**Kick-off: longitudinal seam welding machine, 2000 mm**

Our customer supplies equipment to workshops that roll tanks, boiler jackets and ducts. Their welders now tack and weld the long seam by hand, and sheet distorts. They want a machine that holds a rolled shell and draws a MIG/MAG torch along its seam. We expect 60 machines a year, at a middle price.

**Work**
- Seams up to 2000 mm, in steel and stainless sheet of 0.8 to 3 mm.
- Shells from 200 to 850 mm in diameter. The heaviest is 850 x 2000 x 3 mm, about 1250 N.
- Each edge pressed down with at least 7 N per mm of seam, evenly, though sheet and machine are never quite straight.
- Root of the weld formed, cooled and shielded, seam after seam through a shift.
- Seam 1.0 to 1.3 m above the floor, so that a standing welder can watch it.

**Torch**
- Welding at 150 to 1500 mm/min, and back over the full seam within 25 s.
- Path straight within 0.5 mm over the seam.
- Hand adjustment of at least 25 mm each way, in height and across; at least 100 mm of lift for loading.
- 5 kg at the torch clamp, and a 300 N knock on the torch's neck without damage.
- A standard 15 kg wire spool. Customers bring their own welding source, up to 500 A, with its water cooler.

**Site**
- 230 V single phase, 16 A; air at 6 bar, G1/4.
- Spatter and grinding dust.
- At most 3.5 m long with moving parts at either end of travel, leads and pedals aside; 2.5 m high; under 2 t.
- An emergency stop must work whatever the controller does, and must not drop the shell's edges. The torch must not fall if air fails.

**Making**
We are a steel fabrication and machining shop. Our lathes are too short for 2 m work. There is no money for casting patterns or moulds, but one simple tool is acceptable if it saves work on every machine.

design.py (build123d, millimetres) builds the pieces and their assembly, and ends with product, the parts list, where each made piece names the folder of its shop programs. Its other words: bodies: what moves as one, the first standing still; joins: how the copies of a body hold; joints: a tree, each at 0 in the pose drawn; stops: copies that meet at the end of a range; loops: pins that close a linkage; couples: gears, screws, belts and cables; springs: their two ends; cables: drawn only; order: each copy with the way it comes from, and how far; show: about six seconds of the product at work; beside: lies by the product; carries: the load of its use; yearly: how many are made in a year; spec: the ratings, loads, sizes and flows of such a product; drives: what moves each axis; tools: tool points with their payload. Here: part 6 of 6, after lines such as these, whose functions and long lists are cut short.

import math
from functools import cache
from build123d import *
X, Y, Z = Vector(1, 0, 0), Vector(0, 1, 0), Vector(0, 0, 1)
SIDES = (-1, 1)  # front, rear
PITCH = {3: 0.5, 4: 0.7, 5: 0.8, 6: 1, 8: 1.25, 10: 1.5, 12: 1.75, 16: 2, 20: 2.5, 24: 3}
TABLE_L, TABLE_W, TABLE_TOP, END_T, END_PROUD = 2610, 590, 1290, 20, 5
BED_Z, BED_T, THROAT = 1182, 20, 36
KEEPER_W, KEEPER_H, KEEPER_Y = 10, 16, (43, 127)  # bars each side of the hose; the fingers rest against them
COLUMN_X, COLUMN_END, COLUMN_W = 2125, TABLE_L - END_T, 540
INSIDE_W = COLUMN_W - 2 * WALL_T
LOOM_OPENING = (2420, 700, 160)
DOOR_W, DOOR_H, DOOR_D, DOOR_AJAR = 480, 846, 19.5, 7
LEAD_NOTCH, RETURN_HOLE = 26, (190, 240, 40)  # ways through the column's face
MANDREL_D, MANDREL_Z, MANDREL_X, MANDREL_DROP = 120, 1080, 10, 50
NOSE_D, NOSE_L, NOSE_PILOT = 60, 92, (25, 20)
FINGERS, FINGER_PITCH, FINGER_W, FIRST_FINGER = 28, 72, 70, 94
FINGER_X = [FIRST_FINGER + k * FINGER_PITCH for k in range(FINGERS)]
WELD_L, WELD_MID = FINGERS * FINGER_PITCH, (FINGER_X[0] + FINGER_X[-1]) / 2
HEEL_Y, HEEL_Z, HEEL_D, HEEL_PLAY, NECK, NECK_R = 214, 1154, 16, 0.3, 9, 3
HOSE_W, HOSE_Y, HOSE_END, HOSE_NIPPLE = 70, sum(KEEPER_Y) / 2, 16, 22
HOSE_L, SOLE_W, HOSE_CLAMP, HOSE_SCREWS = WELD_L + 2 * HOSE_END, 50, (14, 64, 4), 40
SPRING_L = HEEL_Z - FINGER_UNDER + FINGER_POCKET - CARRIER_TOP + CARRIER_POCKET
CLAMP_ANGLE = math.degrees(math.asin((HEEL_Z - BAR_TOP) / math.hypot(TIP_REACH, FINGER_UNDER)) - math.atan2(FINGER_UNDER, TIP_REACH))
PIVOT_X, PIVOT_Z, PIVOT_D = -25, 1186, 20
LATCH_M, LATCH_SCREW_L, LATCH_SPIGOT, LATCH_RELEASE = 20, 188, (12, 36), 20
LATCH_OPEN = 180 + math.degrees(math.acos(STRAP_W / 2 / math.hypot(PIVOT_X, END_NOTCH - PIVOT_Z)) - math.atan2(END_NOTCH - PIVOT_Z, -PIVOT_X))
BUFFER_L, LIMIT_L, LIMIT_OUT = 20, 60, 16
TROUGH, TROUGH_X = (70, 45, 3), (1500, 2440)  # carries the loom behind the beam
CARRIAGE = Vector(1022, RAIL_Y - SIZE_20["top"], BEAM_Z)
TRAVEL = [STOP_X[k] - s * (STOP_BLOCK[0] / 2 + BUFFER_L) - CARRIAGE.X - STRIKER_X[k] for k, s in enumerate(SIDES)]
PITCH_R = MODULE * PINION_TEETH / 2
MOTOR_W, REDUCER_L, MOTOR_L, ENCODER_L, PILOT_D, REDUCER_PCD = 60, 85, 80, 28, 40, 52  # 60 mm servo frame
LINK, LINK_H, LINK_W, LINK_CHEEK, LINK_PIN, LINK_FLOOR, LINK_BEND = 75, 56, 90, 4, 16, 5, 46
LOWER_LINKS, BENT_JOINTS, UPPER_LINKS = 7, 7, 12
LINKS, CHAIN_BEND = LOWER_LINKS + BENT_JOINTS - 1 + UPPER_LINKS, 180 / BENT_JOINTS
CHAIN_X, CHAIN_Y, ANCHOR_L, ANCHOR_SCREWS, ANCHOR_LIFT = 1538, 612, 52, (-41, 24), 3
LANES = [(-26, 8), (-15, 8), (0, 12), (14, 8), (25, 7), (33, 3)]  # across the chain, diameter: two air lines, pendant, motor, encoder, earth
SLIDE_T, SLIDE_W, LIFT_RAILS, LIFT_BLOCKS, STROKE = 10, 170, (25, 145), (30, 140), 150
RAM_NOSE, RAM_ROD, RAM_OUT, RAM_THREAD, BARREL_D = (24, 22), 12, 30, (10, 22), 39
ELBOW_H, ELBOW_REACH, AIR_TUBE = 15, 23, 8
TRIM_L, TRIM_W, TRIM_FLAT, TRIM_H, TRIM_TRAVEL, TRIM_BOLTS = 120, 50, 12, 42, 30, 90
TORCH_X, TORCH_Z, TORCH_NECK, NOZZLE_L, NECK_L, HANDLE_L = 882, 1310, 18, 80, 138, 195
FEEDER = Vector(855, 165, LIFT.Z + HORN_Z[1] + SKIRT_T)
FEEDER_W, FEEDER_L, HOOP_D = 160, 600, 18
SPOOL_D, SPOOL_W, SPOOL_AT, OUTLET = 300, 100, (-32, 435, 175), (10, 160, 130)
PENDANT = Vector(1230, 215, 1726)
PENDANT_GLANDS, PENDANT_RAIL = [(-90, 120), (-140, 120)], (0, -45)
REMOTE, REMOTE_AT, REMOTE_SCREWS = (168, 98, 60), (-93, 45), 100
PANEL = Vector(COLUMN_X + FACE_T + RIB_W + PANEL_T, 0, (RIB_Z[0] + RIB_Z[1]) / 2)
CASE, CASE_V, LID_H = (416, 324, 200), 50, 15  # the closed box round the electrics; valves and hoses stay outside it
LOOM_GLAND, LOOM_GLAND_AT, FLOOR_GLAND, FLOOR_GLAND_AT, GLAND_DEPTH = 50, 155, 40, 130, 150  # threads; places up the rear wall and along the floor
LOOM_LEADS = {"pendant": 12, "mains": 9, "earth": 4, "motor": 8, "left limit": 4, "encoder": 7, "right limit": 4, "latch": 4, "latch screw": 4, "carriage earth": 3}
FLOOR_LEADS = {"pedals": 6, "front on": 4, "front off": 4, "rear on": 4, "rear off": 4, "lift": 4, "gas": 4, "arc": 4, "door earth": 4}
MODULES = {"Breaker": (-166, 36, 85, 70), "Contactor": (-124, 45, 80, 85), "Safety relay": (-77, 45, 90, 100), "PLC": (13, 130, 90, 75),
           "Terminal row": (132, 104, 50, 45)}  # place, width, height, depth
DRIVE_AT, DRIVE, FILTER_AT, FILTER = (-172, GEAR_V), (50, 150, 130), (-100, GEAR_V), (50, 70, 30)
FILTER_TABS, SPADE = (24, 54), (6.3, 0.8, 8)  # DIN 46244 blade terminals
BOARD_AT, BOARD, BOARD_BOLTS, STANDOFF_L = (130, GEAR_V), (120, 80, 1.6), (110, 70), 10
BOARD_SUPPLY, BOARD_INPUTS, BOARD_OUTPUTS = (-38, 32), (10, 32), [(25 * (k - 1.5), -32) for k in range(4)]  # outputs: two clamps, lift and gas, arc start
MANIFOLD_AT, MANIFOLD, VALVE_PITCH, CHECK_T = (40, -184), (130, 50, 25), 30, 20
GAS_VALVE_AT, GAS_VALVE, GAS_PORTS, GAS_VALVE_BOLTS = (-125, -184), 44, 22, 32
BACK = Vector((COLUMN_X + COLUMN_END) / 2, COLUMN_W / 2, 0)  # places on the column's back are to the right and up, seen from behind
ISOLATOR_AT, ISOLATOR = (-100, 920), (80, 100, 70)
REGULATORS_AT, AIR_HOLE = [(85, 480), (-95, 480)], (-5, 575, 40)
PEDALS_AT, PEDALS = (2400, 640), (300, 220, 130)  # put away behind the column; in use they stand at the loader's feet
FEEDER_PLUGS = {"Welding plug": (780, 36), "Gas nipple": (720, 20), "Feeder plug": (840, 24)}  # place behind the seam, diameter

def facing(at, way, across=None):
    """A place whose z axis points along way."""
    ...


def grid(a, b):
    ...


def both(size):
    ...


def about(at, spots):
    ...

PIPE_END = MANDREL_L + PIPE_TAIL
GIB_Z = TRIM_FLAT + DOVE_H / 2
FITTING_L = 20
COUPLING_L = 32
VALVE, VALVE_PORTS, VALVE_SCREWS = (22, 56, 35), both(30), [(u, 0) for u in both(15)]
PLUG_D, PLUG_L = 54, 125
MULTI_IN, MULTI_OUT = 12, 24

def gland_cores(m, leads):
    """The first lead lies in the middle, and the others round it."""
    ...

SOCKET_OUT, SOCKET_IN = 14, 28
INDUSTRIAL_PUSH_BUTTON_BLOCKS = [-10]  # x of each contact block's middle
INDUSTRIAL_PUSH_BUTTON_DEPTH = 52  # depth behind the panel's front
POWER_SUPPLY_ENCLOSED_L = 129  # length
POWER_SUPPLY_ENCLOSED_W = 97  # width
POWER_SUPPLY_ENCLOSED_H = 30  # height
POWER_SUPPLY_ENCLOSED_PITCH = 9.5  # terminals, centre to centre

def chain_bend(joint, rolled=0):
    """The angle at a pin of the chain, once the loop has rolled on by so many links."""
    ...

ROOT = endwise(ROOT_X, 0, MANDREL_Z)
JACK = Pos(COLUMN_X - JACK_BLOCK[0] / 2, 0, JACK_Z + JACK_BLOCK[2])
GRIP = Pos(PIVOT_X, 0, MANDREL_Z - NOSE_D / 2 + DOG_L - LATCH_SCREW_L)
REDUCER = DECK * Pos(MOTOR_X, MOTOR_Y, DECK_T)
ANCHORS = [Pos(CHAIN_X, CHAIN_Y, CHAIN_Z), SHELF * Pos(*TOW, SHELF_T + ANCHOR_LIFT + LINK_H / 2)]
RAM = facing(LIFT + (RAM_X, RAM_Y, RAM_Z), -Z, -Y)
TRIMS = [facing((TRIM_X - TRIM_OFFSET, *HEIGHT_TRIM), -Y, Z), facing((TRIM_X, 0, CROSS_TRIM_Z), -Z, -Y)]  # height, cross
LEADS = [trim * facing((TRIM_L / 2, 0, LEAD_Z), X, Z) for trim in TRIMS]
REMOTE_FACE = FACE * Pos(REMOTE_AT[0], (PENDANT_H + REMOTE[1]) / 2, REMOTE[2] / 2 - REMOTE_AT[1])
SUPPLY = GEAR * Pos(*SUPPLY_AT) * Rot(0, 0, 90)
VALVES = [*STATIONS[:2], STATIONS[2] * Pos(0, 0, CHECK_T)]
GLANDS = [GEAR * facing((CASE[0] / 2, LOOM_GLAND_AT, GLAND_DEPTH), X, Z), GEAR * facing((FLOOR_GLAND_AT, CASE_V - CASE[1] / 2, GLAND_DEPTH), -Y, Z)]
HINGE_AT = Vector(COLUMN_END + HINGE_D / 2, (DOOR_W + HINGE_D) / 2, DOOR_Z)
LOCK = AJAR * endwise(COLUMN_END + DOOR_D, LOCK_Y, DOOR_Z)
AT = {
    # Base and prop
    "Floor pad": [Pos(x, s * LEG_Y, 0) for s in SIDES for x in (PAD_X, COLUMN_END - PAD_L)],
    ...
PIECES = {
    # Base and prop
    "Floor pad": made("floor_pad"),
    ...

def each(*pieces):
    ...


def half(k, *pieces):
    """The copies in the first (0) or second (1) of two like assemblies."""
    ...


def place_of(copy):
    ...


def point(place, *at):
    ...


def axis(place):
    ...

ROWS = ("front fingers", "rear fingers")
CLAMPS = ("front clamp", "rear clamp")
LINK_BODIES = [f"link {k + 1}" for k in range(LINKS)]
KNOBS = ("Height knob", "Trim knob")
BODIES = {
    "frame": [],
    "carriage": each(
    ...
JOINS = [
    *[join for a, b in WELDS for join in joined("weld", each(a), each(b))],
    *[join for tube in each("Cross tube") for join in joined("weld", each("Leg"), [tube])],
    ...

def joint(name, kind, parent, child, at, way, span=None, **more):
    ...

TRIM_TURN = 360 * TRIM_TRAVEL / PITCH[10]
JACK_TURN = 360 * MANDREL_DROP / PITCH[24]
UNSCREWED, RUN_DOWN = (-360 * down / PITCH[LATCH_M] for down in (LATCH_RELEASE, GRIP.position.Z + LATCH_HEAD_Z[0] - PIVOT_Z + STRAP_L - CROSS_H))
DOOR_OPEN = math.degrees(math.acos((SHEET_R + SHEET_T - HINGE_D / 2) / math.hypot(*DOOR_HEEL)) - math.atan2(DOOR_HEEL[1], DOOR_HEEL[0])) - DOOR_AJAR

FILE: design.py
JOINTS = [
    joint("travel", "slide", "frame", "carriage", CARRIAGE, X, TRAVEL),
    joint("pinion", "hinge", "carriage", "pinion", REDUCER.position, Z),
    joint("lift", "slide", "carriage", "lift slide", RAM.position, Z, (-STROKE, 0)),
    joint("height knob", "hinge", "lift slide", "height screw", LEADS[0].position, Z, both(2 * TRIM_TURN)),
    joint("height trim", "slide", "lift slide", "height saddle", point(TRIMS[0], 0, 0, GIB_Z), Z, both(2 * TRIM_TRAVEL)),
    joint("cross knob", "hinge", "height saddle", "cross screw", LEADS[1].position, -Y, both(2 * TRIM_TURN)),
    joint("cross trim", "slide", "height saddle", "torch", point(TRIMS[1], 0, 0, GIB_Z), -Y, both(2 * TRIM_TRAVEL)),
    *[joint(CLAMPS[k], "hinge", "frame", ROWS[k], (WELD_MID, s * HEEL_Y, HEEL_Z), X * s, (0, CLAMP_ANGLE)) for k, s in enumerate(SIDES)],
    # The lining brakes the latch with 14 N m, against 10 N m of weight when it is level: it stays where it is left
    joint("latch", "hinge", "frame", "latch", (PIVOT_X, 0, PIVOT_Z), Y, (0, LATCH_OPEN), after={"latch screw": UNSCREWED}, holds_by=["Latch lining-1", "Latch block-1"]),
    joint("latch screw", "screw", "latch", "latch handle", GRIP.position, Z, (RUN_DOWN, 0), pitch=PITCH[LATCH_M]),
    # The root bolts and guide screws are slackened to set the mandrel, and have no joints of their own
    joint("jack", "hinge", "frame", "jack screw", JACK.position, Z, (0, JACK_TURN), after={"latch screw": UNSCREWED, "latch": LATCH_OPEN}),
    joint("mandrel setting", "slide", "frame", "mandrel", ROOT.position, Z, (-MANDREL_DROP, 0), after={"latch screw": UNSCREWED, "latch": LATCH_OPEN},
          holds_by=["Root washer-1", "Root plate-1"]),
    joint("door", "hinge", "frame", "door", HINGE_AT, Z, (-DOOR_AJAR, DOOR_OPEN), lifts_off=True),
    joint("door lock", "hinge", "door", "lock cam", LOCK.position, -axis(LOCK), (0, 90), after={"door": -DOOR_AJAR}),
    *[joint(f"chain {k + 1}", "hinge", ["frame", *LINK_BODIES][k], LINK_BODIES[k], link.position, -Y, (-chain_bend(k), LINK_BEND - chain_bend(k)), limp=True)
      for k, link in enumerate(AT["Chain link"])],
]

STOPS_AT = [
    *[("travel", end, "Striker-1", buffer) for end, buffer in zip(TRAVEL, each("Buffer"))],
    *[("lift", end, "Lift rod-1", "Lift cylinder-1") for end in (-STROKE, 0)],
    *[(name, s * TRIM_TRAVEL, f"Trim saddle-{k + 1}", end) for k, name in enumerate(("height trim", "cross trim")) for s, end in zip(SIDES, half(k, "Trim end"))],
    *[(name, 0, half(k, "Finger")[0], half(k, "Hose keeper")[0]) for k, name in enumerate(CLAMPS)],
    *[(name, CLAMP_ANGLE, half(k, "Finger tip")[0], "Backing bar-1") for k, name in enumerate(CLAMPS)],
    ("latch", 0, "Latch strap-1", "Latch stop-1"),
    ("latch", LATCH_OPEN, "Latch strap-1", "Latch end plate-1"),
    ("latch screw", 0, "Latch screw-1", "Mandrel nose-1"),
    ("latch screw", RUN_DOWN, "Latch screw-1", "Latch crosspiece-1"),
    *[("mandrel setting", end, "Root plate-1", "Root bolt-1") for end in (-MANDREL_DROP, 0)],
    *[("door", end, "Door-1", wall) for end, wall in ((-DOOR_AJAR, "Door frame-1"), (DOOR_OPEN, "Column back-1"))],
]

# ---------------------------------------------------------------- cables and air lines

RUBBER, GREY, AIR, WATER = "black rubber", "grey plastic", "#e0452c plastic", "#2f6fb5 plastic"
LIVE, NEUTRAL, EARTH, PLUS, MINUS = "brown plastic", "blue plastic", "green and yellow plastic", "red plastic", "black plastic"


def port(body, place, at=(0, 0, 0), way=Z):
    """A terminal: its body, its point, and the way out of it."""
    place = place * facing(at, way)
    return body, place.position, axis(place)


def via(body, *points):
    return [[body, list(spot)] for spot in points]


def cable(d, finish, start, route, end):
    return {"d": d, "finish": finish, "through": [[start[0], list(start[1]), list(start[2])], *route, [end[0], list(end[1]), list(-end[2])]]}


def clamp_of(copy, k, side, body="frame"):
    """Terminal k on the upper (1) or lower (-1) shoulder of a unit on a top-hat rail."""
    _, wide, high, deep = MODULES[copy.rpartition("-")[0]]
    return port(body, place_of(copy), (12 * (k - (wide // 12 - 1) / 2), side * 0.375 * high, deep - 18))


def tube_end(copy):
    return port("frame", place_of(copy), (0, 0, FITTING_L - 10))


def socket(copy, outside):
    return port("frame", place_of(copy), (0, 0, SOCKET_OUT), Z) if outside else port("frame", place_of(copy), (0, 0, -SOCKET_IN), -Z)


def wire(d, finish, start, end, stand=110):
    """Arches over the gear panel."""
    return cable(d, finish, start, via("frame", *[(PANEL.X + stand, *list(start[1] * t + end[1] * (1 - t))[1:]) for t in (0.8, 0.2)]), end)


def supply_terminal(k):
    across = -POWER_SUPPLY_ENCLOSED_W / 2 + 3 + (k + 0.5) * POWER_SUPPLY_ENCLOSED_PITCH
    return port("frame", SUPPLY, (POWER_SUPPLY_ENCLOSED_L / 2 - 5, across, POWER_SUPPLY_ENCLOSED_H - 11.5), X)


def supply_wire(finish, k, end):
    start = supply_terminal(k)
    return cable(2.5, finish, start, via("frame", start[1] + (20, 0, 30), end[1] + (45, 0, -20)), end)


def board_terminal(spot):
    return port("frame", place_of("Relay board-1"), (*spot, BOARD[2]))


def drive_plug(u, v):
    return port("frame", place_of("Servo drive-1"), (12 * u, 40 * v, DRIVE[2] + 12))


def filter_terminal(k, side):
    return port("frame", AT["Filter pole"][k], (0, side * FILTER_TABS[1] / 2, FILTER[2] + SPADE[2]))


def isolator_gland(side):
    return port("frame", place_of("Isolator-1"), (22 * side, -ISOLATOR[1] / 2 - 18, 40), -Y)


def feeder_terminal(x):
    return port("carriage", Pos(FEEDER), (x, FEEDER_L, 25), Y)


TROUGH_Y, TROUGH_Z = place_of("Cable trough-1").position.Y, place_of("Cable trough-1").position.Z + 12


def through_gland(lead):
    """A lead's way into the gear box."""
    k = lead in FLOOR_LEADS
    core = gland_cores((LOOM_GLAND, FLOOR_GLAND)[k], (LOOM_LEADS, FLOOR_LEADS)[k])[lead]
    return [["frame", list(point(GLANDS[k], *core, z)), list(-axis(GLANDS[k]))] for z in (MULTI_OUT + 4, -MULTI_IN - 4)]


def boxed(lead, end):
    """Through its gland, and over the gear to a terminal."""
    inside = Vector(through_gland(lead)[1][1])
    over = Vector(max(inside.X - 15, end[1].X + 38), end[1].Y * 0.75 + inside.Y * 0.25 - 20 * (lead in LOOM_LEADS), end[1].Z * 0.8 + inside.Z * 0.2)
    return [*through_gland(lead), *via("frame", over)]


def drop(lane, bulge, lead, end):
    """From the trough, down behind the column and in through its back: leads to the gear box, air lines past it to the valves."""
    x, z, _ = LOOM_OPENING
    behind = via("frame", (TROUGH_X[1] + 20, TROUGH_Y + lane, TROUGH_Z), (bulge - 55, 620 + lane, 1580), (bulge, 605 + lane, 1440), (bulge - 40, 560 + lane, 1150),
                 (x + lane + 30, 430, z + 90))
    if lead:
        return [*behind, *via("frame", Vector(through_gland(lead)[0][1]) + (0, 75, 5)), *boxed(lead, end)]
    x, z = x + 52, z + lane + 30
    return [*behind, *via("frame", (x, 310, z), (x + 4, 255, z), (x + 65 + lane, 225, z - 70), (x + 65 + lane, 200, 430), (x, end[1].Y + 20, end[1].Z))]


def loom(k, finish, start, route, end, bulge, lead=None):
    """From the carriage through lane k of the chain, and on through the trough."""
    lane, d = LANES[k]
    lower, upper = ([body, list(point(at, 2.5 - ANCHOR_L, lane, 0)), list(X * s)] for body, at, s in zip(("frame", "carriage"), ANCHORS, SIDES))
    chain = [[body, list(point(link, LINK / 2, lane, 0))] for body, link in zip(LINK_BODIES, AT["Chain link"])][::-1]
    lane = min(lane, 28)
    turn = via("frame", (1400, TROUGH_Y + lane + 6, 1715), (1400, TROUGH_Y + lane + 6, 1650), (TROUGH_X[0] - 20, TROUGH_Y + lane, TROUGH_Z),
               (2000, TROUGH_Y + lane, TROUGH_Z))
    return cable(d, finish, start, [*via("carriage", *route), upper, *chain, lower, *turn, *drop(lane, bulge, lead, end)], end)


def sensor_lead(lead, start, route, lane, end):
    return cable(LOOM_LEADS[lead], RUBBER, start, [*route, *via("frame", (TROUGH_X[0], TROUGH_Y + lane, TROUGH_Z)), *drop(lane, 2585, lead, end)], end)


def tail(copy, length, body="frame"):
    return port(body, place_of(copy), (0, 0, -length), -Z)


def floor_lead(lead, start, route, end, finish=GREY):
    """From below the gear box, in through its floor."""
    under = Vector(through_gland(lead)[0][1]) - Z * 25
    return cable(FLOOR_LEADS[lead], finish, start, [*via("frame", *route, under), *boxed(lead, end)], end)


def trailing(d, x, floor, plug):
    """Hangs from the feeder and trails over the floor, with slack for the whole travel, to its plug for the welding source."""
    start, end, z = feeder_terminal(x), port("frame", place_of(plug), way=-Z), d / 2
    hanging = via("carriage", start[1] + (5, 85, -90), start[1] + (25, 95, -600))
    lying = via("frame", (floor - 130, 880, 420), (floor, 960, z + 40), (floor + 30, 1100, z), (floor + 60, 1300, z), (floor + 200, 1420, z), (floor + 340, 1300, z),
                (floor + 400, 1000, z), end[1] - X * 110)
    return cable(d, RUBBER, start, [*hanging, *lying], end)


def riser(k):
    """Lane k for hoses, between the gear box and the column's front."""
    return [(2355 + 18 * k, -(CASE[0] + INSIDE_W) / 4, z) for z in (440, 620, 800)]


def pendant_lead(k, start, d=2):
    end = clamp_of("Terminal row-2", k % 8, 1 if start[1].Z > PENDANT.Z + PENDANT_RAIL[1] else -1, "carriage")
    behind = Vector(start[1].X * 0.85 + end[1].X * 0.15, PENDANT.Y + 66, start[1].Z * 0.85 + end[1].Z * 0.15)
    return cable(d, (PLUS, MINUS)[k % 2], start, via("carriage", behind), end)


def valve_plug(k, side=1):
    return port("frame", VALVES[k], (0, side * (VALVE[1] / 2 + 26), VALVE[2] + 22))


def elbow_end(k):
    return port("carriage", AT["Throttle elbow"][k], (ELBOW_REACH - 10, 0, ELBOW_H), X)


def gland(k):
    """The points of a cable that leaves the pendant."""
    return [point(AT["Cable gland"][k], 0, 0, z) for z in (-16, 34)]


PENDANT_TERMINALS = [
    *[port("carriage", at, (INDUSTRIAL_PUSH_BUTTON_BLOCKS[0], v, 2 - INDUSTRIAL_PUSH_BUTTON_DEPTH), -Z) for at in AT["Button contacts"] for v in both(28)],
    *[port("carriage", at, (0, v, -48), -Z) for at in AT["Signal lamp"] for v in both(10)],
    *[port("carriage", place_of("Stop contacts-1"), (u, v, -50), -Z) for u, v in grid(10, 28)],
]
RETURN_END, EARTH_END = port("mandrel", place_of("Return lug-1"), (45.6, 0, 9.6), X), port("frame", place_of("Earth lug-1"), (30.4, 0, 6.4), X)
AIR_WAY = Vector(BACK.X - AIR_HOLE[0], BACK.Y, AIR_HOLE[1])
LATCH_LEADS = [(110, 360, 1170), (200, 400, 1260), (330, 450, 1340), (530, 590, 1510), (620, 622, 1570), (760, 604, TROUGH_Z)]

CABLES = [
    # Welding current, gas and feeder control
    cable(30, RUBBER, port("torch", place_of("Torch handle-1"), (0, 0, HANDLE_L)), via("carriage", (872, -5, 1900), (838, 0, 2035), (826, 80, 2115), (848, 175, 2065)),
          port("carriage", Pos(FEEDER), OUTLET, -Y)),
    *[cable(6, RUBBER, port("carriage", Pos(FEEDER), Vector(OUTLET) + (s * 21, 12, 0), X * s), via("carriage", *[FEEDER + spot for spot in route]),
            port("carriage", Pos(FEEDER), (OUTLET[0] - 5 + s * 15, OUTLET[1] + 45, 30), X * s))
      for s, route in ((-1, [(-45, 140, 150), (-62, 90, 90), (-55, 150, 30)]), (1, [(58, 140, 120), (55, 100, 60), (58, 170, 30)]))],  # the torch's gas and trigger leads
    trailing(18, 40, 1180, "Welding plug-1"), trailing(10, 5, 1290, "Gas nipple-1"), trailing(10, -30, 1080, "Feeder plug-1"),
    cable(18, RUBBER, RETURN_END, via("frame", (2074, 55, 780), (2074, 175, 420), (2078, 190, 310), (2098, 190, 262), (2144, *RETURN_HOLE[:2]), (2180, *RETURN_HOLE[:2]),
                                      (2290, 120, 200), (2385, 135, 210)), socket("Welding socket-1", False)),  # hangs between the shell's end and the column
    cable(6, RUBBER, port("carriage", REMOTE_FACE, (-50, 0, -REMOTE[2]), -Z), via("carriage", (1060, 350, 1935), (970, 400, 1925), (900, 395, 1930)),
          port("carriage", Pos(FEEDER), (OUTLET[0] + 10, OUTLET[1] + 70, 45), X)),
    # Through the chain: lift air, pendant, motor, encoder, earth
    loom(0, AIR, elbow_end(1), [(1060, 275, 2088), (1055, 420, 2090), (1055, 535, 2087)], tube_end("Valve fitting-3"), 2650),
    loom(1, AIR, elbow_end(0), [(1005, 238, 1925), (1036, 290, 1990), (1036, 420, 2045), (1040, 540, 2072)], tube_end("Valve fitting-4"), 2630),
    loom(2, RUBBER, clamp_of("Terminal row-2", 0, 1, "carriage"), [(1170, 265, 1740), (1145, 272, 1812), *gland(0), (1140, 410, 1905), (1130, 425, 2090), (1075, 470, 2160),
                                                                      (1030, 545, 2125)], clamp_of("Terminal row-1", 4, 1), 2575, "pendant"),
    loom(3, RUBBER, port("carriage", place_of("Servo motor-1"), (-MOTOR_W / 2 - 12, 0, MOTOR_L - 14), -X), [(1010, 520, 1955), (1020, 595, 2050)], drive_plug(1, -1), 2560, "motor"),
    loom(4, RUBBER, port("carriage", place_of("Servo encoder-1"), (0, 0, ENCODER_L + 8)), [(1070, 530, 2020), (1040, 605, 2060)], drive_plug(1, 1), 2600, "encoder"),
    loom(5, EARTH, clamp_of("Terminal row-2", 4, 1, "carriage"), [(1190, 268, 1735), (1100, 285, 1815), *gland(1), (1095, 410, 1905), (1150, 450, 2100), (1085, 500, 2190),
                                                                     (1020, 590, 2130)], clamp_of("Terminal row-1", 7, 1), 2615, "carriage earth"),
    # Sensors
    sensor_lead("left limit", tail("Limit switch-1", LIMIT_L), via("frame", (-125, 470, 1630), (-125, 580, 1615), (-60, 600, TROUGH_Z), (700, 600, TROUGH_Z)), -20,
                clamp_of("PLC-1", 9, 1)),
    cable(4, RUBBER, tail("Limit switch-2", LIMIT_L),
          [*via("frame", (2635, 470, 1650), (2625, 570, 1570)), *drop(8, 2590, "right limit", clamp_of("PLC-1", 8, 1))[2:]], clamp_of("PLC-1", 8, 1)),
    sensor_lead("latch", tail("Latch switch-1", 26),
                via("frame", (35, 66, 1160), (28, 100, 1148), *[(END_T + 2.5, y, 1134) for y in (125, 160, 250, 285)], (35, 325, 1140), *LATCH_LEADS), -9, clamp_of("PLC-1", 7, 1)),
    sensor_lead("latch screw", tail("Screw switch-1", LIMIT_L, "latch"),  # loops about the pivot
                [*via("latch", (-25, 98, 1045), (-28, 78, 1100), (-32, 105, 1160), (PIVOT_X, 135, PIVOT_Z)),
                 *via("frame", (-12, 175, 1170), (-6, 250, 1140), (0, 315, 1135), *[Vector(spot) + (0, 5, 0) for spot in LATCH_LEADS])], -4, clamp_of("PLC-1", 6, 1)),
    cable(4, RUBBER, tail("Seam switch-1", LIMIT_L, "carriage"), via("carriage", (1160, 515, 1845), (1105, 420, 1850), *gland(1)[::-1], (1100, 285, 1815), (1185, 278, 1725)),
          clamp_of("Terminal row-2", 3, 1, "carriage")),
    *[cable(3, GREY, port("carriage", at, (BARREL_D / 2 + 9, 0, 0), X), via("carriage", at.position + (25, 55, 20), (1060, 385, 1885), *gland(1)[::-1], (1100, 285, 1815), (1175, 278, 1725)),
            clamp_of("Terminal row-2", 1 + k, 1, "carriage")) for k, at in enumerate(AT["Reed switch"])],
    *[pendant_lead(k, start) for k, start in enumerate(PENDANT_TERMINALS)],
    *[pendant_lead(2 + k, port("carriage", place_of("Touch panel-1"), (u, -40, -30), -Z), 4) for k, u in enumerate((10, 40))],
    # Mains
    cable(9, RUBBER, isolator_gland(1), [*via("frame", (2435, 318, 780), (2428, 310, 700)), *boxed("mains", clamp_of("Breaker-1", 1, 1))], clamp_of("Breaker-1", 1, 1)),
    cable(9, RUBBER, port("frame", place_of("Mains plug-1"), (0, 0, PLUG_L)),
          via("frame", (2730, 180, 5), (2680, 60, 5), (2625, 170, 5), (2620, 340, 10), (2560, 400, 160), (2500, 350, 560)), isolator_gland(-1)),
    cable(4, EARTH, isolator_gland(-1), via("frame", (2510, 300, 720), (2527, 285, 520)), EARTH_END),
    cable(4, EARTH, EARTH_END, [*via("frame", (2515, 290, 560), (2460, 300, 660), (2425, 280, 690)), *boxed("earth", clamp_of("Terminal row-1", 7, -1))],
          clamp_of("Terminal row-1", 7, -1)),
    floor_lead("door earth", port("door", place_of("Door earth lug-1"), (19, 0, 4), X), [(2560, 160, 500), (2510, 150, 380), (2450, 135, 340)],
               clamp_of("Terminal row-1", 7, -1), EARTH),
    *[wire(3, colour, clamp_of("Breaker-1", 2 * k, -1), filter_terminal(k, 1)) for k, colour in enumerate((LIVE, NEUTRAL))],
    *[wire(3, colour, filter_terminal(k, -1), clamp_of("Contactor-1", 2 * k, -1)) for k, colour in enumerate((LIVE, NEUTRAL))],
    *[wire(3, colour, clamp_of("Contactor-1", 2 * k, 1), drive_plug(-1, 1), 180) for k, colour in enumerate((LIVE, NEUTRAL))],
    wire(3, EARTH, clamp_of("Terminal row-1", 6, -1), drive_plug(-1, 1), 180),
    supply_wire(LIVE, 0, clamp_of("Contactor-1", 0, -1)), supply_wire(NEUTRAL, 1, clamp_of("Contactor-1", 2, -1)), supply_wire(EARTH, 2, clamp_of("Terminal row-1", 5, -1)),
    # 24 V and signals
    supply_wire(MINUS, 4, clamp_of("Terminal row-1", 1, -1)), supply_wire(PLUS, 6, clamp_of("Terminal row-1", 0, -1)),
    *[wire(2.5, colour, clamp_of("Terminal row-1", k, 1), clamp_of("PLC-1", k, 1)) for k, colour in enumerate((PLUS, MINUS))],
    wire(8, GREY, clamp_of("Terminal row-1", 3, 1), clamp_of("PLC-1", 4, 1)),
    wire(6, GREY, clamp_of("PLC-1", 0, -1), drive_plug(-1, -1), 185),
    wire(5, GREY, clamp_of("PLC-1", 8, -1), board_terminal(BOARD_INPUTS)),
    # Stop circuit: supply, both stop buttons and reset in; the contactor's coil, the valves' 24 V and the arc start out
    wire(7, GREY, clamp_of("Terminal row-1", 2, 1), clamp_of("Safety relay-1", 2, 1), 135),
    wire(4, GREY, clamp_of("Safety relay-1", 0, 1), clamp_of("Contactor-1", 1, 1), 115),
    wire(4, GREY, clamp_of("Safety relay-1", 0, -1), board_terminal(BOARD_SUPPLY), 115),
    wire(4, GREY, board_terminal(BOARD_OUTPUTS[3]), clamp_of("Safety relay-1", 1, -1), 125),
    floor_lead("arc", socket("Control socket-2", False), [(2480, 200, 305)], clamp_of("Safety relay-1", 2, -1)),
    floor_lead("pedals", socket("Control socket-1", False), [(2475, 190, 250)], clamp_of("Terminal row-1", 3, -1)),
    cable(8, RUBBER, port("frame", place_of("Foot switch-1"), (90, -PEDALS[1] / 2, 25), -Y), via("frame", (2490, 450, 20), (2488, 385, 150)),
          socket("Control socket-1", True)),
    # Valves
    *[floor_lead(f"{side} {way}", valve_plug(k, s), [valve_plug(k, s)[1] + (35, 12, -12 * s)], board_terminal(about(BOARD_OUTPUTS[k], [(-5 * s, 0)])[0]))
      for k, side in enumerate(("front", "rear")) for way, s in (("on", 1), ("off", -1))],
    floor_lead("lift", valve_plug(2), [(2390, 78, 372)], board_terminal(BOARD_OUTPUTS[2])),
    floor_lead("gas", port("frame", place_of("Gas valve-1"), (-GAS_VALVE / 2 - 26, 0, MANIFOLD[2] + 22)), [(2350, -160, 300), (2420, -60, 285), (2425, 100, 310)],
               board_terminal(BOARD_OUTPUTS[2])),
    # Air: both regulators take it in on the left and give it out on the right
    cable(8, AIR, tube_end("Inlet fitting-2"), [], tube_end("Regulator fitting-1")),
    cable(8, AIR, tube_end("Inlet fitting-1"), via("frame", (2390, 320, 435), (2455, 360, 430), (2530, 335, 450), (2535, 300, 475)), tube_end("Regulator fitting-3")),
    *[cable(8, AIR, tube_end(start), via("frame", *outside, *[AIR_WAY + (s * 6, y, z) for y, z in ((15, 0), (-15, 0), (-38, -35), (-38, -150))], *route), tube_end(end))
      for s, start, outside, route, end in (
          (-1, "Regulator fitting-2", [AIR_WAY + spot for spot in ((-170, 45, -60), (-120, 70, 0), (-40, 65, 0))], [(2370, 190, 300), (2370, -10, 235), (2300, -85, 300)], "Valve fitting-5"),
          (1, "Regulator fitting-4", [AIR_WAY + spot for spot in ((12, 50, -80), (6, 65, -25))], [(2345, 215, 365), (2295, 175, 343)], "Valve fitting-6"))],
    *[cable(8, AIR, tube_end(f"Valve fitting-{k + 1}"), via("frame", (2400 + 20 * k, -20, 355), (2410 + 18 * k, -190, 365), *riser(3 + k), (2420, s * 50 - 60, 1040),
                                                            (2330, s * HOSE_Y, 1140), (2190, s * HOSE_Y, BED_Z - KEEPER_H / 2)),
            port("frame", AT["Hose nipple"][k], (0, 0, HOSE_NIPPLE - 10))) for k, s in enumerate(SIDES)],
    # Backing gas and cooling water, with slack for the mandrel's setting
    cable(8, RUBBER, socket("Gas union-1", False), via("frame", (2330, 190, 280), (2395, 30, 255), (2385, -110, 305)), tube_end("Gas fitting-1")),
    cable(8, RUBBER, tube_end("Gas fitting-2"), via("frame", (2352, -150, 355), (2358, -215, 375), *riser(0), (2335, -150, 1020), (2250, -20, 1095)),
          port("mandrel", place_of("Purge fitting-1"), (0, 0, FITTING_L - 10))),
    *[cable(8, WATER, socket(f"Water union-{k + 1}", False),
            via("frame", (2385 + 50 * k, 180, 280), (2440 + 20 * k, 0, 230), (2385 + 18 * k, -205, 320), *riser(1 + k), (2360 + 18 * k, -140, 1040), (2270, s * 20 - 10, 1125)),
            port("mandrel", AT["Pipe coupling"][k], (0, 0, 6))) for k, s in enumerate(SIDES)],
]


# ---------------------------------------------------------------- order of assembly


def put(copies, way=None, travel=60):
    copies = each(copies) if isinstance(copies, str) else copies
    return {"put": copies, **({"from": list(way), "travel": travel} if way else {})}


def drive(copies, travel=60):
    """Screws, nuts and washers go in along their own axes."""
    ways = {}
    for copy in each(copies) if isinstance(copies, str) else copies:
        ways.setdefault(tuple(round(v, 4) + 0 for v in axis(place_of(copy))), []).append(copy)
    return [put(alike, way, travel) for way, alike in ways.items()]


def group(name, steps, way, travel):
    return [{"group": name, "steps": steps}, put([f"@{name}"], way, travel)]


def finger_row(k):
    side = ("front", "rear")[k]
    fingers = [
        put(half(k, "Heel rail")), put(half(k, "Row pin")[1:], Z, 30),
        *[put([finger], -X, x + FINGER_PITCH) for finger, x in zip(half(k, "Finger"), FINGER_X)][::-1],
        put(half(k, "Row pin")[:1], Z, 30), put(half(k, "Finger tip"), -Z, 20), *drive(half(k, "Tip screw"), 25),
    ]
    clamp = [
        put(f"{side.title()} carrier"), put(half(k, "Return spring"), Z, 20), *group(f"{side} finger rail", fingers, Z, 40),
        *drive(half(k, "Heel rail screw"), 30),
    ]
    return [*group(f"{side} row", clamp, -Z, 100), *drive(half(k, "Carrier washer"), 30), *drive(half(k, "Carrier screw"), 30),
            *drive(half(k, "Gap screw"), 130), *drive(half(k, "Gap nut"), 100)]


def trim_slide(k, screws):
    along, ends, end_screws = axis(LEADS[k]), half(k, "Trim end"), half(k, "Trim end screw")
    return [
        *group(f"trim base {k + 1}", [put(half(k, "Trim base")), *drive(ends[:1]), *drive(end_screws[:2])], axis(TRIMS[k]), 60), *drive(screws),
        put(half(k, "Trim saddle"), along, TRIM_L), put(half(k, "Trim gib"), along, TRIM_L), *drive(half(k, "Gib screw"), 20), *drive(half(k, "Gib nut"), 15),
        put(half(k, "Lead screw"), along, TRIM_L), *drive(ends[1:]), *drive(end_screws[2:]),
        put(KNOBS[k], along), *drive(half(k, "Knob screw"), 30),
    ]


def post(k):
    return group(f"post {k + 1}", [put(half(k, "Post foot")), put(half(k, "Post arm"), Y), put(half(k, "Post"), Z, 120), put(half(k, "Post cap"), Z)], Y, 60)


ORDER = [
    # The frame is welded; then its seats are milled and drilled, and it is painted. Its stress relief before the milling has no step of its own
    put("Floor pad"), put("Leg", Z), put("Nose cap", Z, 160), put(half(0, "Tube cap"), X), put("Leg liner", Z, 160), put("Cross tube", Z, 160),
    put("Column floor", Z), put("Column face", Z), put("Column rib", X), put("Column front", -Y), put("Column back", Y), put("Door frame", X),
    put("Root guide", -X), put("Hinge pin half", X),
    *group("table", [
        put("Table bed"), put("Throat plate", Z), put(["Table tube-1"], -Y), put(["Table tube-2"], Y), put("Hose keeper", -Z), put("Side bar", -Z),
        put("Latch end plate", -X), put("Column end plate", X), put("Table slope", Z, 120), *drive("Eye boss"), put("Post pad", Y), put("Post lug", Y),
    ], Z, 100),
    put("Prop pad", Y),
    *group("prop", [put("Prop upright"), put(each("Prop foot", "Prop head"), -Y, 100), put("Prop flange", -Y)], Y, 60),
    *drive("Prop screw"), *drive("Lifting eye"), *drive("Latch switch"), *drive("Latch switch nut"),
    # Clamps, mandrel and latch
    put(each("Clamp hose", "Hose sole", "Hose nipple"), -Z), put("Hose clamp", -Z), *drive("Hose screw"), *finger_row(0), *finger_row(1),
    {"group": "mandrel", "steps": [
        put("Mandrel"), put("Root plate", X), put("Mandrel nose", -X), *group("bar", [put("Backing bar"), put("Cooling pipe", -Z, 20)], -X, PIPE_END + NOSE_L),
        *drive("Bar screw"), *drive("Pipe coupling"), *drive("Purge fitting"), *drive("Pitch screw"),
        put("Jack screw", -Z), put("Jack bearing", -Z, 120), put("Jack block", -Z, 120), *drive("Jack washer"), put("Jack hexagon", -Z), put("Jack pin", -Y),
        put("Return lug", -X), *drive("Return bolt"),
    ]},
    {"put": ["@mandrel"], "path": [[0, 0, -MANDREL_DROP], [-COLUMN_X - 150, 0, 0]]},
    *drive("Root washer"), *drive("Root bolt", 80), *drive("Jack block screw"), *drive("Guide screw"),
    put("Latch stop", -X), put("Latch block", -X), *drive("Latch block screw"),
    put("Latch pin", -Y, 150), put("Latch lining", Y), *drive("Rear latch strap", 50),

    *group("bridge", [put("Nose stop"), put("Nose stop nut", Z), put("Latch bridge", Z)], -Y, 120),
    *group("latch", [put("Latch crosspiece"), put("Latch screw", Z, 140), put("Latch grip", -Z), put("Grip pin", -Y)], -Z, 150),
    *drive("Latch strap", 40), *drive("Strap screw"), *[put([spring], Y, 30) for spring in each("Latch spring")], *drive("Pivot nut", 30),
    *drive("Pivot screw", 20), put("Screw switch", Y, 70), *drive("Screw switch nut", 20),
    # Posts and guide beam
    *drive("Push screw"), *post(0), *post(1), *drive("Foot washer"), *drive("Foot screw"),
    *group("beam", [
        put("Guide beam"), *drive(half(1, "Tube cap")), put("Beam flange", -Z), put("Rail seat", -Y), put("Rack seat", Z), put("Seam cam", Z),
        put("Cable trough", Y), put("Chain tray", Z),
    ], Z, 60),
    *drive("Flange screw"), put("Travel rail", -Y), *drive("Rail screw", 30), put("Rack", Z), *drive("Rack screw", 30),
    # Carriage and drive
    put("Travel block", -X, 1500), put("Carriage plate", -Y), *drive("Block screw"), put("Striker", -X, 1500), *drive("Striker screw"),
    *drive("Hard stop screw"), *drive("Hard stop nut"),
    put("Stop block", -Y), *drive("Stop screw"), *[put(half(k, "Buffer", "Buffer stud"), X * -s) for k, s in enumerate(SIDES)],
    *drive("Limit switch"), *drive("Limit switch nut"),
    *group("drive", [
        put("Motor plate"), put("Chain mast", Z), put("Chain shelf", Z), put("Pinion guard", -Z), put(each("Reducer", "Reducer shaft", "Servo motor", "Servo encoder"), Z, 330),
        *drive("Reducer screw"), put("Shaft key", X, 8), put("Pinion", -Z), *drive("Pinion cap"), *drive("Pinion screw"),  # with thread locker, as the knob screws
    ], Z, 100),
    put("Mesh shim", Z), *drive("Motor plate screw"), *drive("Motor plate pin"), put("Seam switch", Z), *drive("Seam switch nut"),
    # Lift, trims, torch and feeder
    *group("lift", [
        put("Lift slide"), put("Lift rail", X), *drive("Lift rail screw", 20), put("Lift block", -Z, 200), put("Trim block", -X), *drive("Trim block screw"),
        *group("cylinder", [
            put(each("Lift cylinder", "Lift rod", "Reed switch")), put("Cylinder plate", -Z), *drive("Cylinder nut"), *drive(["Rod nut-1"]), *drive("Floating joint"),
            *drive(["Rod nut-2"]), put("Clevis", -Z), *drive("Throttle elbow"),
        ], Z, 100),
        put("Clevis pin", X), put("Clevis clip", -Z, 30), put("Side plate", X), *drive("Lift block screw", 20), *drive("Cylinder plate screw", 30),
    ], -X, 100),
    *drive("Side plate screw"),
    *trim_slide(0, "Height base screw"), put("Trim angle", -Y), *drive("Angle screw"), *trim_slide(1, "Cross base screw"),
    *group("rod", [put("Rod foot"), put("Torch rod", -Z, 20)], -Z, 60), *drive("Rod foot screw"), put("Torch holder", -Z),
    put(each("Torch nozzle", "Torch neck", "Torch handle"), Z, 200), *drive("Holder washer", 20), *drive("Holder screw"), *drive("Holder nut", 20),
    put("Feeder tray", -X), *drive("Feeder tray screw"), put(each("Feeder frame", "Feeder drive", "Wire spool", "Spool nut"), Z),
    *drive(each("Feeder foot screw", "Feeder screw"), 12),
    # Pendant
    put("Pendant spacer", -Y),
    *group("pendant box", [
        put("Pendant box"), put("Pendant pillar", -Y, 120), *drive("Pillar screw"), *drive("Cable gland"), *drive("Gland nut", 120),
        put("Pendant rail", -Y, 120), *drive("Pendant rail screw", 120), *drive("Pendant rail nut"),
        put(each("Remote case", "Remote display", "Remote knob"), Z), *drive("Remote screw", 20), put(["Terminal row-2"], -Y, 120),
    ], -Y, 60),
    *drive("Pendant screw", 200),
    *group("pendant face", [
        put("Pendant face"), put("Pendant gasket", Y), put(each("Touch panel", "Touch glass"), -Y), put(each("Panel clip")[::2], -Z, 10), put(each("Panel clip")[1::2], Z, 10),
        put(each("Button bezel", "Green cap", "White cap", "Red cap", "Stop head", "Signal lamp"), -Y), put(each("Button nut", "Stop contacts", "Lamp nut"), Y),
        put("Button contacts", Y),
    ], -Y, 80),
    *drive("Face screw"),
    # Chain
    put(each("Fixed anchor", "Moving anchor", "Cable clamp"), Z, 30), *drive("Fixed anchor screw"), *drive("Fixed anchor nut", 20), *drive("Moving anchor screw"),
    *[{"put": copies, "in_place": "opened"} for copies in (each("Chain link")[::2], each("Chain link")[1::2], each("Chain bar"))],  # the cheeks spring over the pins
    # Cabinet
    *group("gear panel", [
        put("Gear panel"), put("Case floor", X), put("Case hood", X, 210), put("Case pillar", X, 210), *drive("Case pillar screw"),
        *drive("Floor gland"), *drive("Floor gland nut", 15),
        put(each("Cabinet rail", "Servo drive", "Mains filter", "Filter pole", "Power supply", "Supply cover", "Board standoff"), X, 220),
        *drive("Supply washer"), *drive(each("Hat rail screw", "Gear screw", "Supply screw"), 220),
        put([*each("Breaker", "Contactor", "Safety relay", "PLC"), "Terminal row-1"], X, 220), put("Relay board", X, 220), *drive("Board screw", 220),
        put(each("Valve manifold", "Gas valve"), X), put(each("Clamp valve", "Lift check"), X), put("Solenoid valve", X),
        *drive(each("Clamp valve screw", "Lift valve screw"), 80),
        *drive(each("Manifold screw", "Port plug", "Valve fitting", "Gas fitting"), 30),
    ], X, 400),
    *drive("Gear panel screw", 400), *drive("Loom gland", 120), {"put": each("Loom gland nut"), "path": [[0, -15, 0], [250, 0, 0]]},
    *group("lid", [put("Case lid"), put("Lid gasket", -X)], X, 200), *drive("Lid screw", 200),
    *group("sockets", [
        put("Socket plate"), put(each("Welding socket", "Control socket", "Gas union", "Water union"), Y),
        put(each("Welding socket nut", "Control socket nut", "Gas union nut", "Water union nut"), -Y),
    ], Y, 60),
    put(each("Clamp regulator", "Lift regulator", "Air inlet", "Isolator", "Earth lug"), Y), *drive(each("Wall screw", "Inlet screw", "Earth stud")),
    *drive(each("Regulator fitting", "Inlet fitting"), 10), put(each("Loom grommet", "Air grommet"), Y), put("Return grommet", -X),
    put(each("Mains plug", *FEEDER_PLUGS), Z), put(each("Foot switch", "Foot stop"), Z), put("Seam gauge", Z), put("Hinge ring", Z, 30),
    *group("door", [
        put("Door"), put("Hinge socket half", -X), *drive(each("Lock barrel", "Lock plug")), *drive("Lock nut"), put("Lock cam", -axis(LOCK)), *drive("Cam screw"),
        put("Door earth stud", axis(LOCK)), *drive("Door earth lug"), *drive("Door earth nut"),
    ], Z, 30),
]


# ---------------------------------------------------------------- show


def run(start, end, seconds):
    way = 1 if end > start else -1
    steps = []
    for rolled in range(start + way, end + way, way):
        free = (LOWER_LINKS + rolled + 2, LOWER_LINKS + rolled + 4)
        pins = {f"chain {k + 1}": chain_bend(k, rolled) - chain_bend(k) for k in range(LINKS) if k not in free}
        steps.append({"move": {"travel": 2 * LINK * rolled, **pins}, "seconds": seconds / abs(end - start), "steady": True})
    return steps


SEAM_START, SEAM_END = -5, 7
SHOW = [
    {"move": {"latch screw": UNSCREWED}, "seconds": 0.3},
    {"move": {"latch": LATCH_OPEN}, "seconds": 0.6},
    {"move": {"latch": 0}, "seconds": 0.6},
    {"move": {"latch screw": 0}, "seconds": 0.3},
    {"move": {"rear clamp": CLAMP_ANGLE}, "seconds": 0.2},
    {"move": {"front clamp": CLAMP_ANGLE}, "seconds": 0.2},
    *run(0, SEAM_START, 0.8),
    {"move": {"cross knob": TRIM_TURN / 2, "height knob": -TRIM_TURN / 2}, "seconds": 0.3},
    {"move": {"cross knob": 0, "height knob": 0}, "seconds": 0.3},
    {"move": {"lift": -STROKE}, "seconds": 0.5},
    *run(SEAM_START, SEAM_END, 3),
    {"move": {"lift": 0}, "seconds": 0.4},
    {"move": {"front clamp": 0, "rear clamp": 0}, "seconds": 0.2},
    *run(SEAM_END, 0, 1),
]

# The hose presses with its sole; N m about the heel for each bar of air
CLAMP_TORQUE = 0.1 * SOLE_W * WELD_L * (HEEL_Y - HOSE_Y) / 1000

product = {
    "name": "Longitudinal seam welder, 2000 mm",
    "yearly": 60,
    "pieces": PIECES,
    "bodies": BODIES,
    "joins": JOINS,
    "joints": JOINTS,
    "stops": [{"joint": name, "at": at, "between": [a, b]} for name, at, a, b in STOPS_AT],
    "loops": [{"between": [LINK_BODIES[-1], "carriage"], "at": list(ANCHORS[1].position), "axis": [0, 1, 0]}],
    "couples": [
        {"follows": "pinion", "drive": "travel", "ratio": -math.degrees(1 / PITCH_R), "between": ["Pinion-1", "Rack-1"]},
        {"follows": "height trim", "drive": "height knob", "ratio": -PITCH[10] / 360, "between": ["Trim saddle-1", "Lead screw-1"]},
        {"follows": "cross trim", "drive": "cross knob", "ratio": -PITCH[10] / 360, "between": ["Trim saddle-2", "Lead screw-2"]},
        {"follows": "mandrel setting", "drive": "jack", "ratio": -PITCH[24] / 360, "between": ["Root plate-1", "Jack screw-1"]},
    ],
    "springs": [{"copy": copy, "from": ["frame", list(place_of(copy).position)], "to": [name, list(point(place_of(copy), 0, 0, SPRING_L))]}
                for k, name in enumerate(ROWS) for copy in half(k, "Return spring")],
    "drives": [
        # 0.64 N m (1.9 peak) x 25 x 0.94 on a 20 mm pitch radius, within the reducer's rating; 1200 rpm / 25 x 125.7 mm
        {"joint": "travel", "by": ["Reducer-1", "Reducer shaft-1"], "rated": 750, "peak": 2200, "speed": 100, "brake": False},
        # 32 mm piston less its 12 mm rod, at 5 and 6 bar. The valve's spring raises the torch, and the pilot check valve keeps it up without air
        {"joint": "lift", "by": ["Lift cylinder-1", "Lift rod-1"], "rated": 345, "peak": 415, "speed": 80, "brake": False},
        # 2.8 bar in use, 3 at most
        *[{"joint": name, "by": [f"Clamp hose-{k + 1}", f"Hose sole-{k + 1}"], "rated": round(2.8 * CLAMP_TORQUE), "peak": round(3 * CLAMP_TORQUE), "speed": 2, "brake": False}
          for k, name in enumerate(CLAMPS)],
    ],
    "tools": [{"on": "Torch nozzle-1", "at": [TORCH_X, 0, TORCH_Z], "payload_kg": 5}],
    # Rails
    #   230 V 50 Hz, 6 A: mains inlet of the isolator, C6 breaker, filter; from there the 24 V supply and, through the contactor, the servo driver.
    #   24 V, 4.5 A: power supply, terminal row; PLC 0.35 A, touch panel 0.35 A, lamps and sensors 0.2 A, safety relay 0.1 A, and through its contacts
    #   the contactor's coil, 0.2 A, and the relay board, 0.5 A (1 A fuse).
    #   Welding current, 500 A: the welding source stands apart, and the feeder's lead, gas hose and control lead (24 V 3.3 A) plug straight into it.
    #   Torch, sheet, backing bar and mandrel close the circuit to the return socket, clear of all bearings.
    #   Air, 6 bar at G1/4: one regulator, up to 3 bar, for the two clamp valves, one for the lift valve.
    #   Water, 2 l/min from the source's cooler: union, cooling pipe, union. Backing gas, 10 l/min: union, gas valve, mandrel, gallery, groove.
    #   Earth: isolator, M8 stud on the column, terminal row, M5 stud on the door, power supply, servo driver, the carriage's wire and a core of the motor cable.
    # Loads and inputs
    #   Servo motor (1.6 A, 5 A peak, no brake): driver, by 4 x 0.75 mm2 through the chain. Encoder: driver, by a screened cable in the chain.
    #   Clamp valves: changeover relays K1 and K2, from PLC outputs. Lift and gas valves: K3. Arc start: dry contact of K4, to the source's control socket.
    #   Limit switches, latch switch, screw switch and pedals: PLC inputs, by their own leads. Seam switch, reed switches, buttons, lamps and touch panel:
    #   the pendant's terminals and a 30-core cable through the chain.
    #   Emergency stop: the buttons on the pendant and on the foot switch lie in series in both channels of the safety relay. Its three contacts cut the
    #   contactor (servo), the valves' 24 V and the arc start, whatever the PLC does; the torch lifts, and the clamps keep their hold on the shell.
    #   Only the white button resets it.
    #   Pedal socket and its 7-core lead: 1 is 24 V, 2 the front pedal, 3 the rear pedal, 4 and 5 the first stop channel, 6 and 7 the second.
    #   The PLC clamps only while the latch switch sees the strap shut and the screw switch sees the screw's head up, which it cannot be with the mandrel
    #   more than 6 mm low. It travels only with the latch shut, and homes and parks at the column end, out of the latch's swing.
    #   The seam switch, or else the upper reed switch, feeds the driver's limit inputs: off the cam the carriage moves only with the torch up.
    #   Paint is masked on the milled seats, under each earth and return lug, and in the mandrel's slot.
    "cables": CABLES,
    "beside": each("Mains plug", "Foot switch", "Foot stop", *FEEDER_PLUGS),
    "order": ORDER,
    "show": SHOW,
    "carries": [{"on": ["Backing bar-1"], "newtons": 1250}],  # a shell of 850 x 2000 x 3
    "spec": {
        "grams": 1500000,
        "volts": 230,
        "watts": 350,
        "size": [2780, None, 2210],
        "work": [
            {"drive": "height knob", "by": "hand", "out": "height trim", "travel": 2 * TRIM_TRAVEL, "newtons": 100},
            {"drive": "cross knob", "by": "hand", "out": "cross trim", "travel": 2 * TRIM_TRAVEL, "newtons": 50},
        ],
        "loads": [{"on": "Torch nozzle-1", "newtons": 50, "way": [0, 0, -1]}, {"on": "Torch neck-1", "newtons": 300, "way": [0, 1, 0]},  # payload, a knock
                  {"on": "Carriage plate-1", "newtons": 500, "way": [0, 0, -1]}],
        "mates": [["Air inlet-1", "G1/4"]],
        "flows": [
            *[{"of": "air", "bar": 3, "in": list(point(nipple, 0, 0, HOSE_NIPPLE - 2)), "out": list(hose.position), "bore": 4}
              for nipple, hose in zip(AT["Hose nipple"], AT["Clamp hose"])],
            {"of": "water", "bar": 3, **{end: list(point(at, 0, 0, COUPLING_L / 2 - 2)) for end, at in zip(("in", "out"), AT["Pipe coupling"])}, "bore": 3},
        ],
    },
}
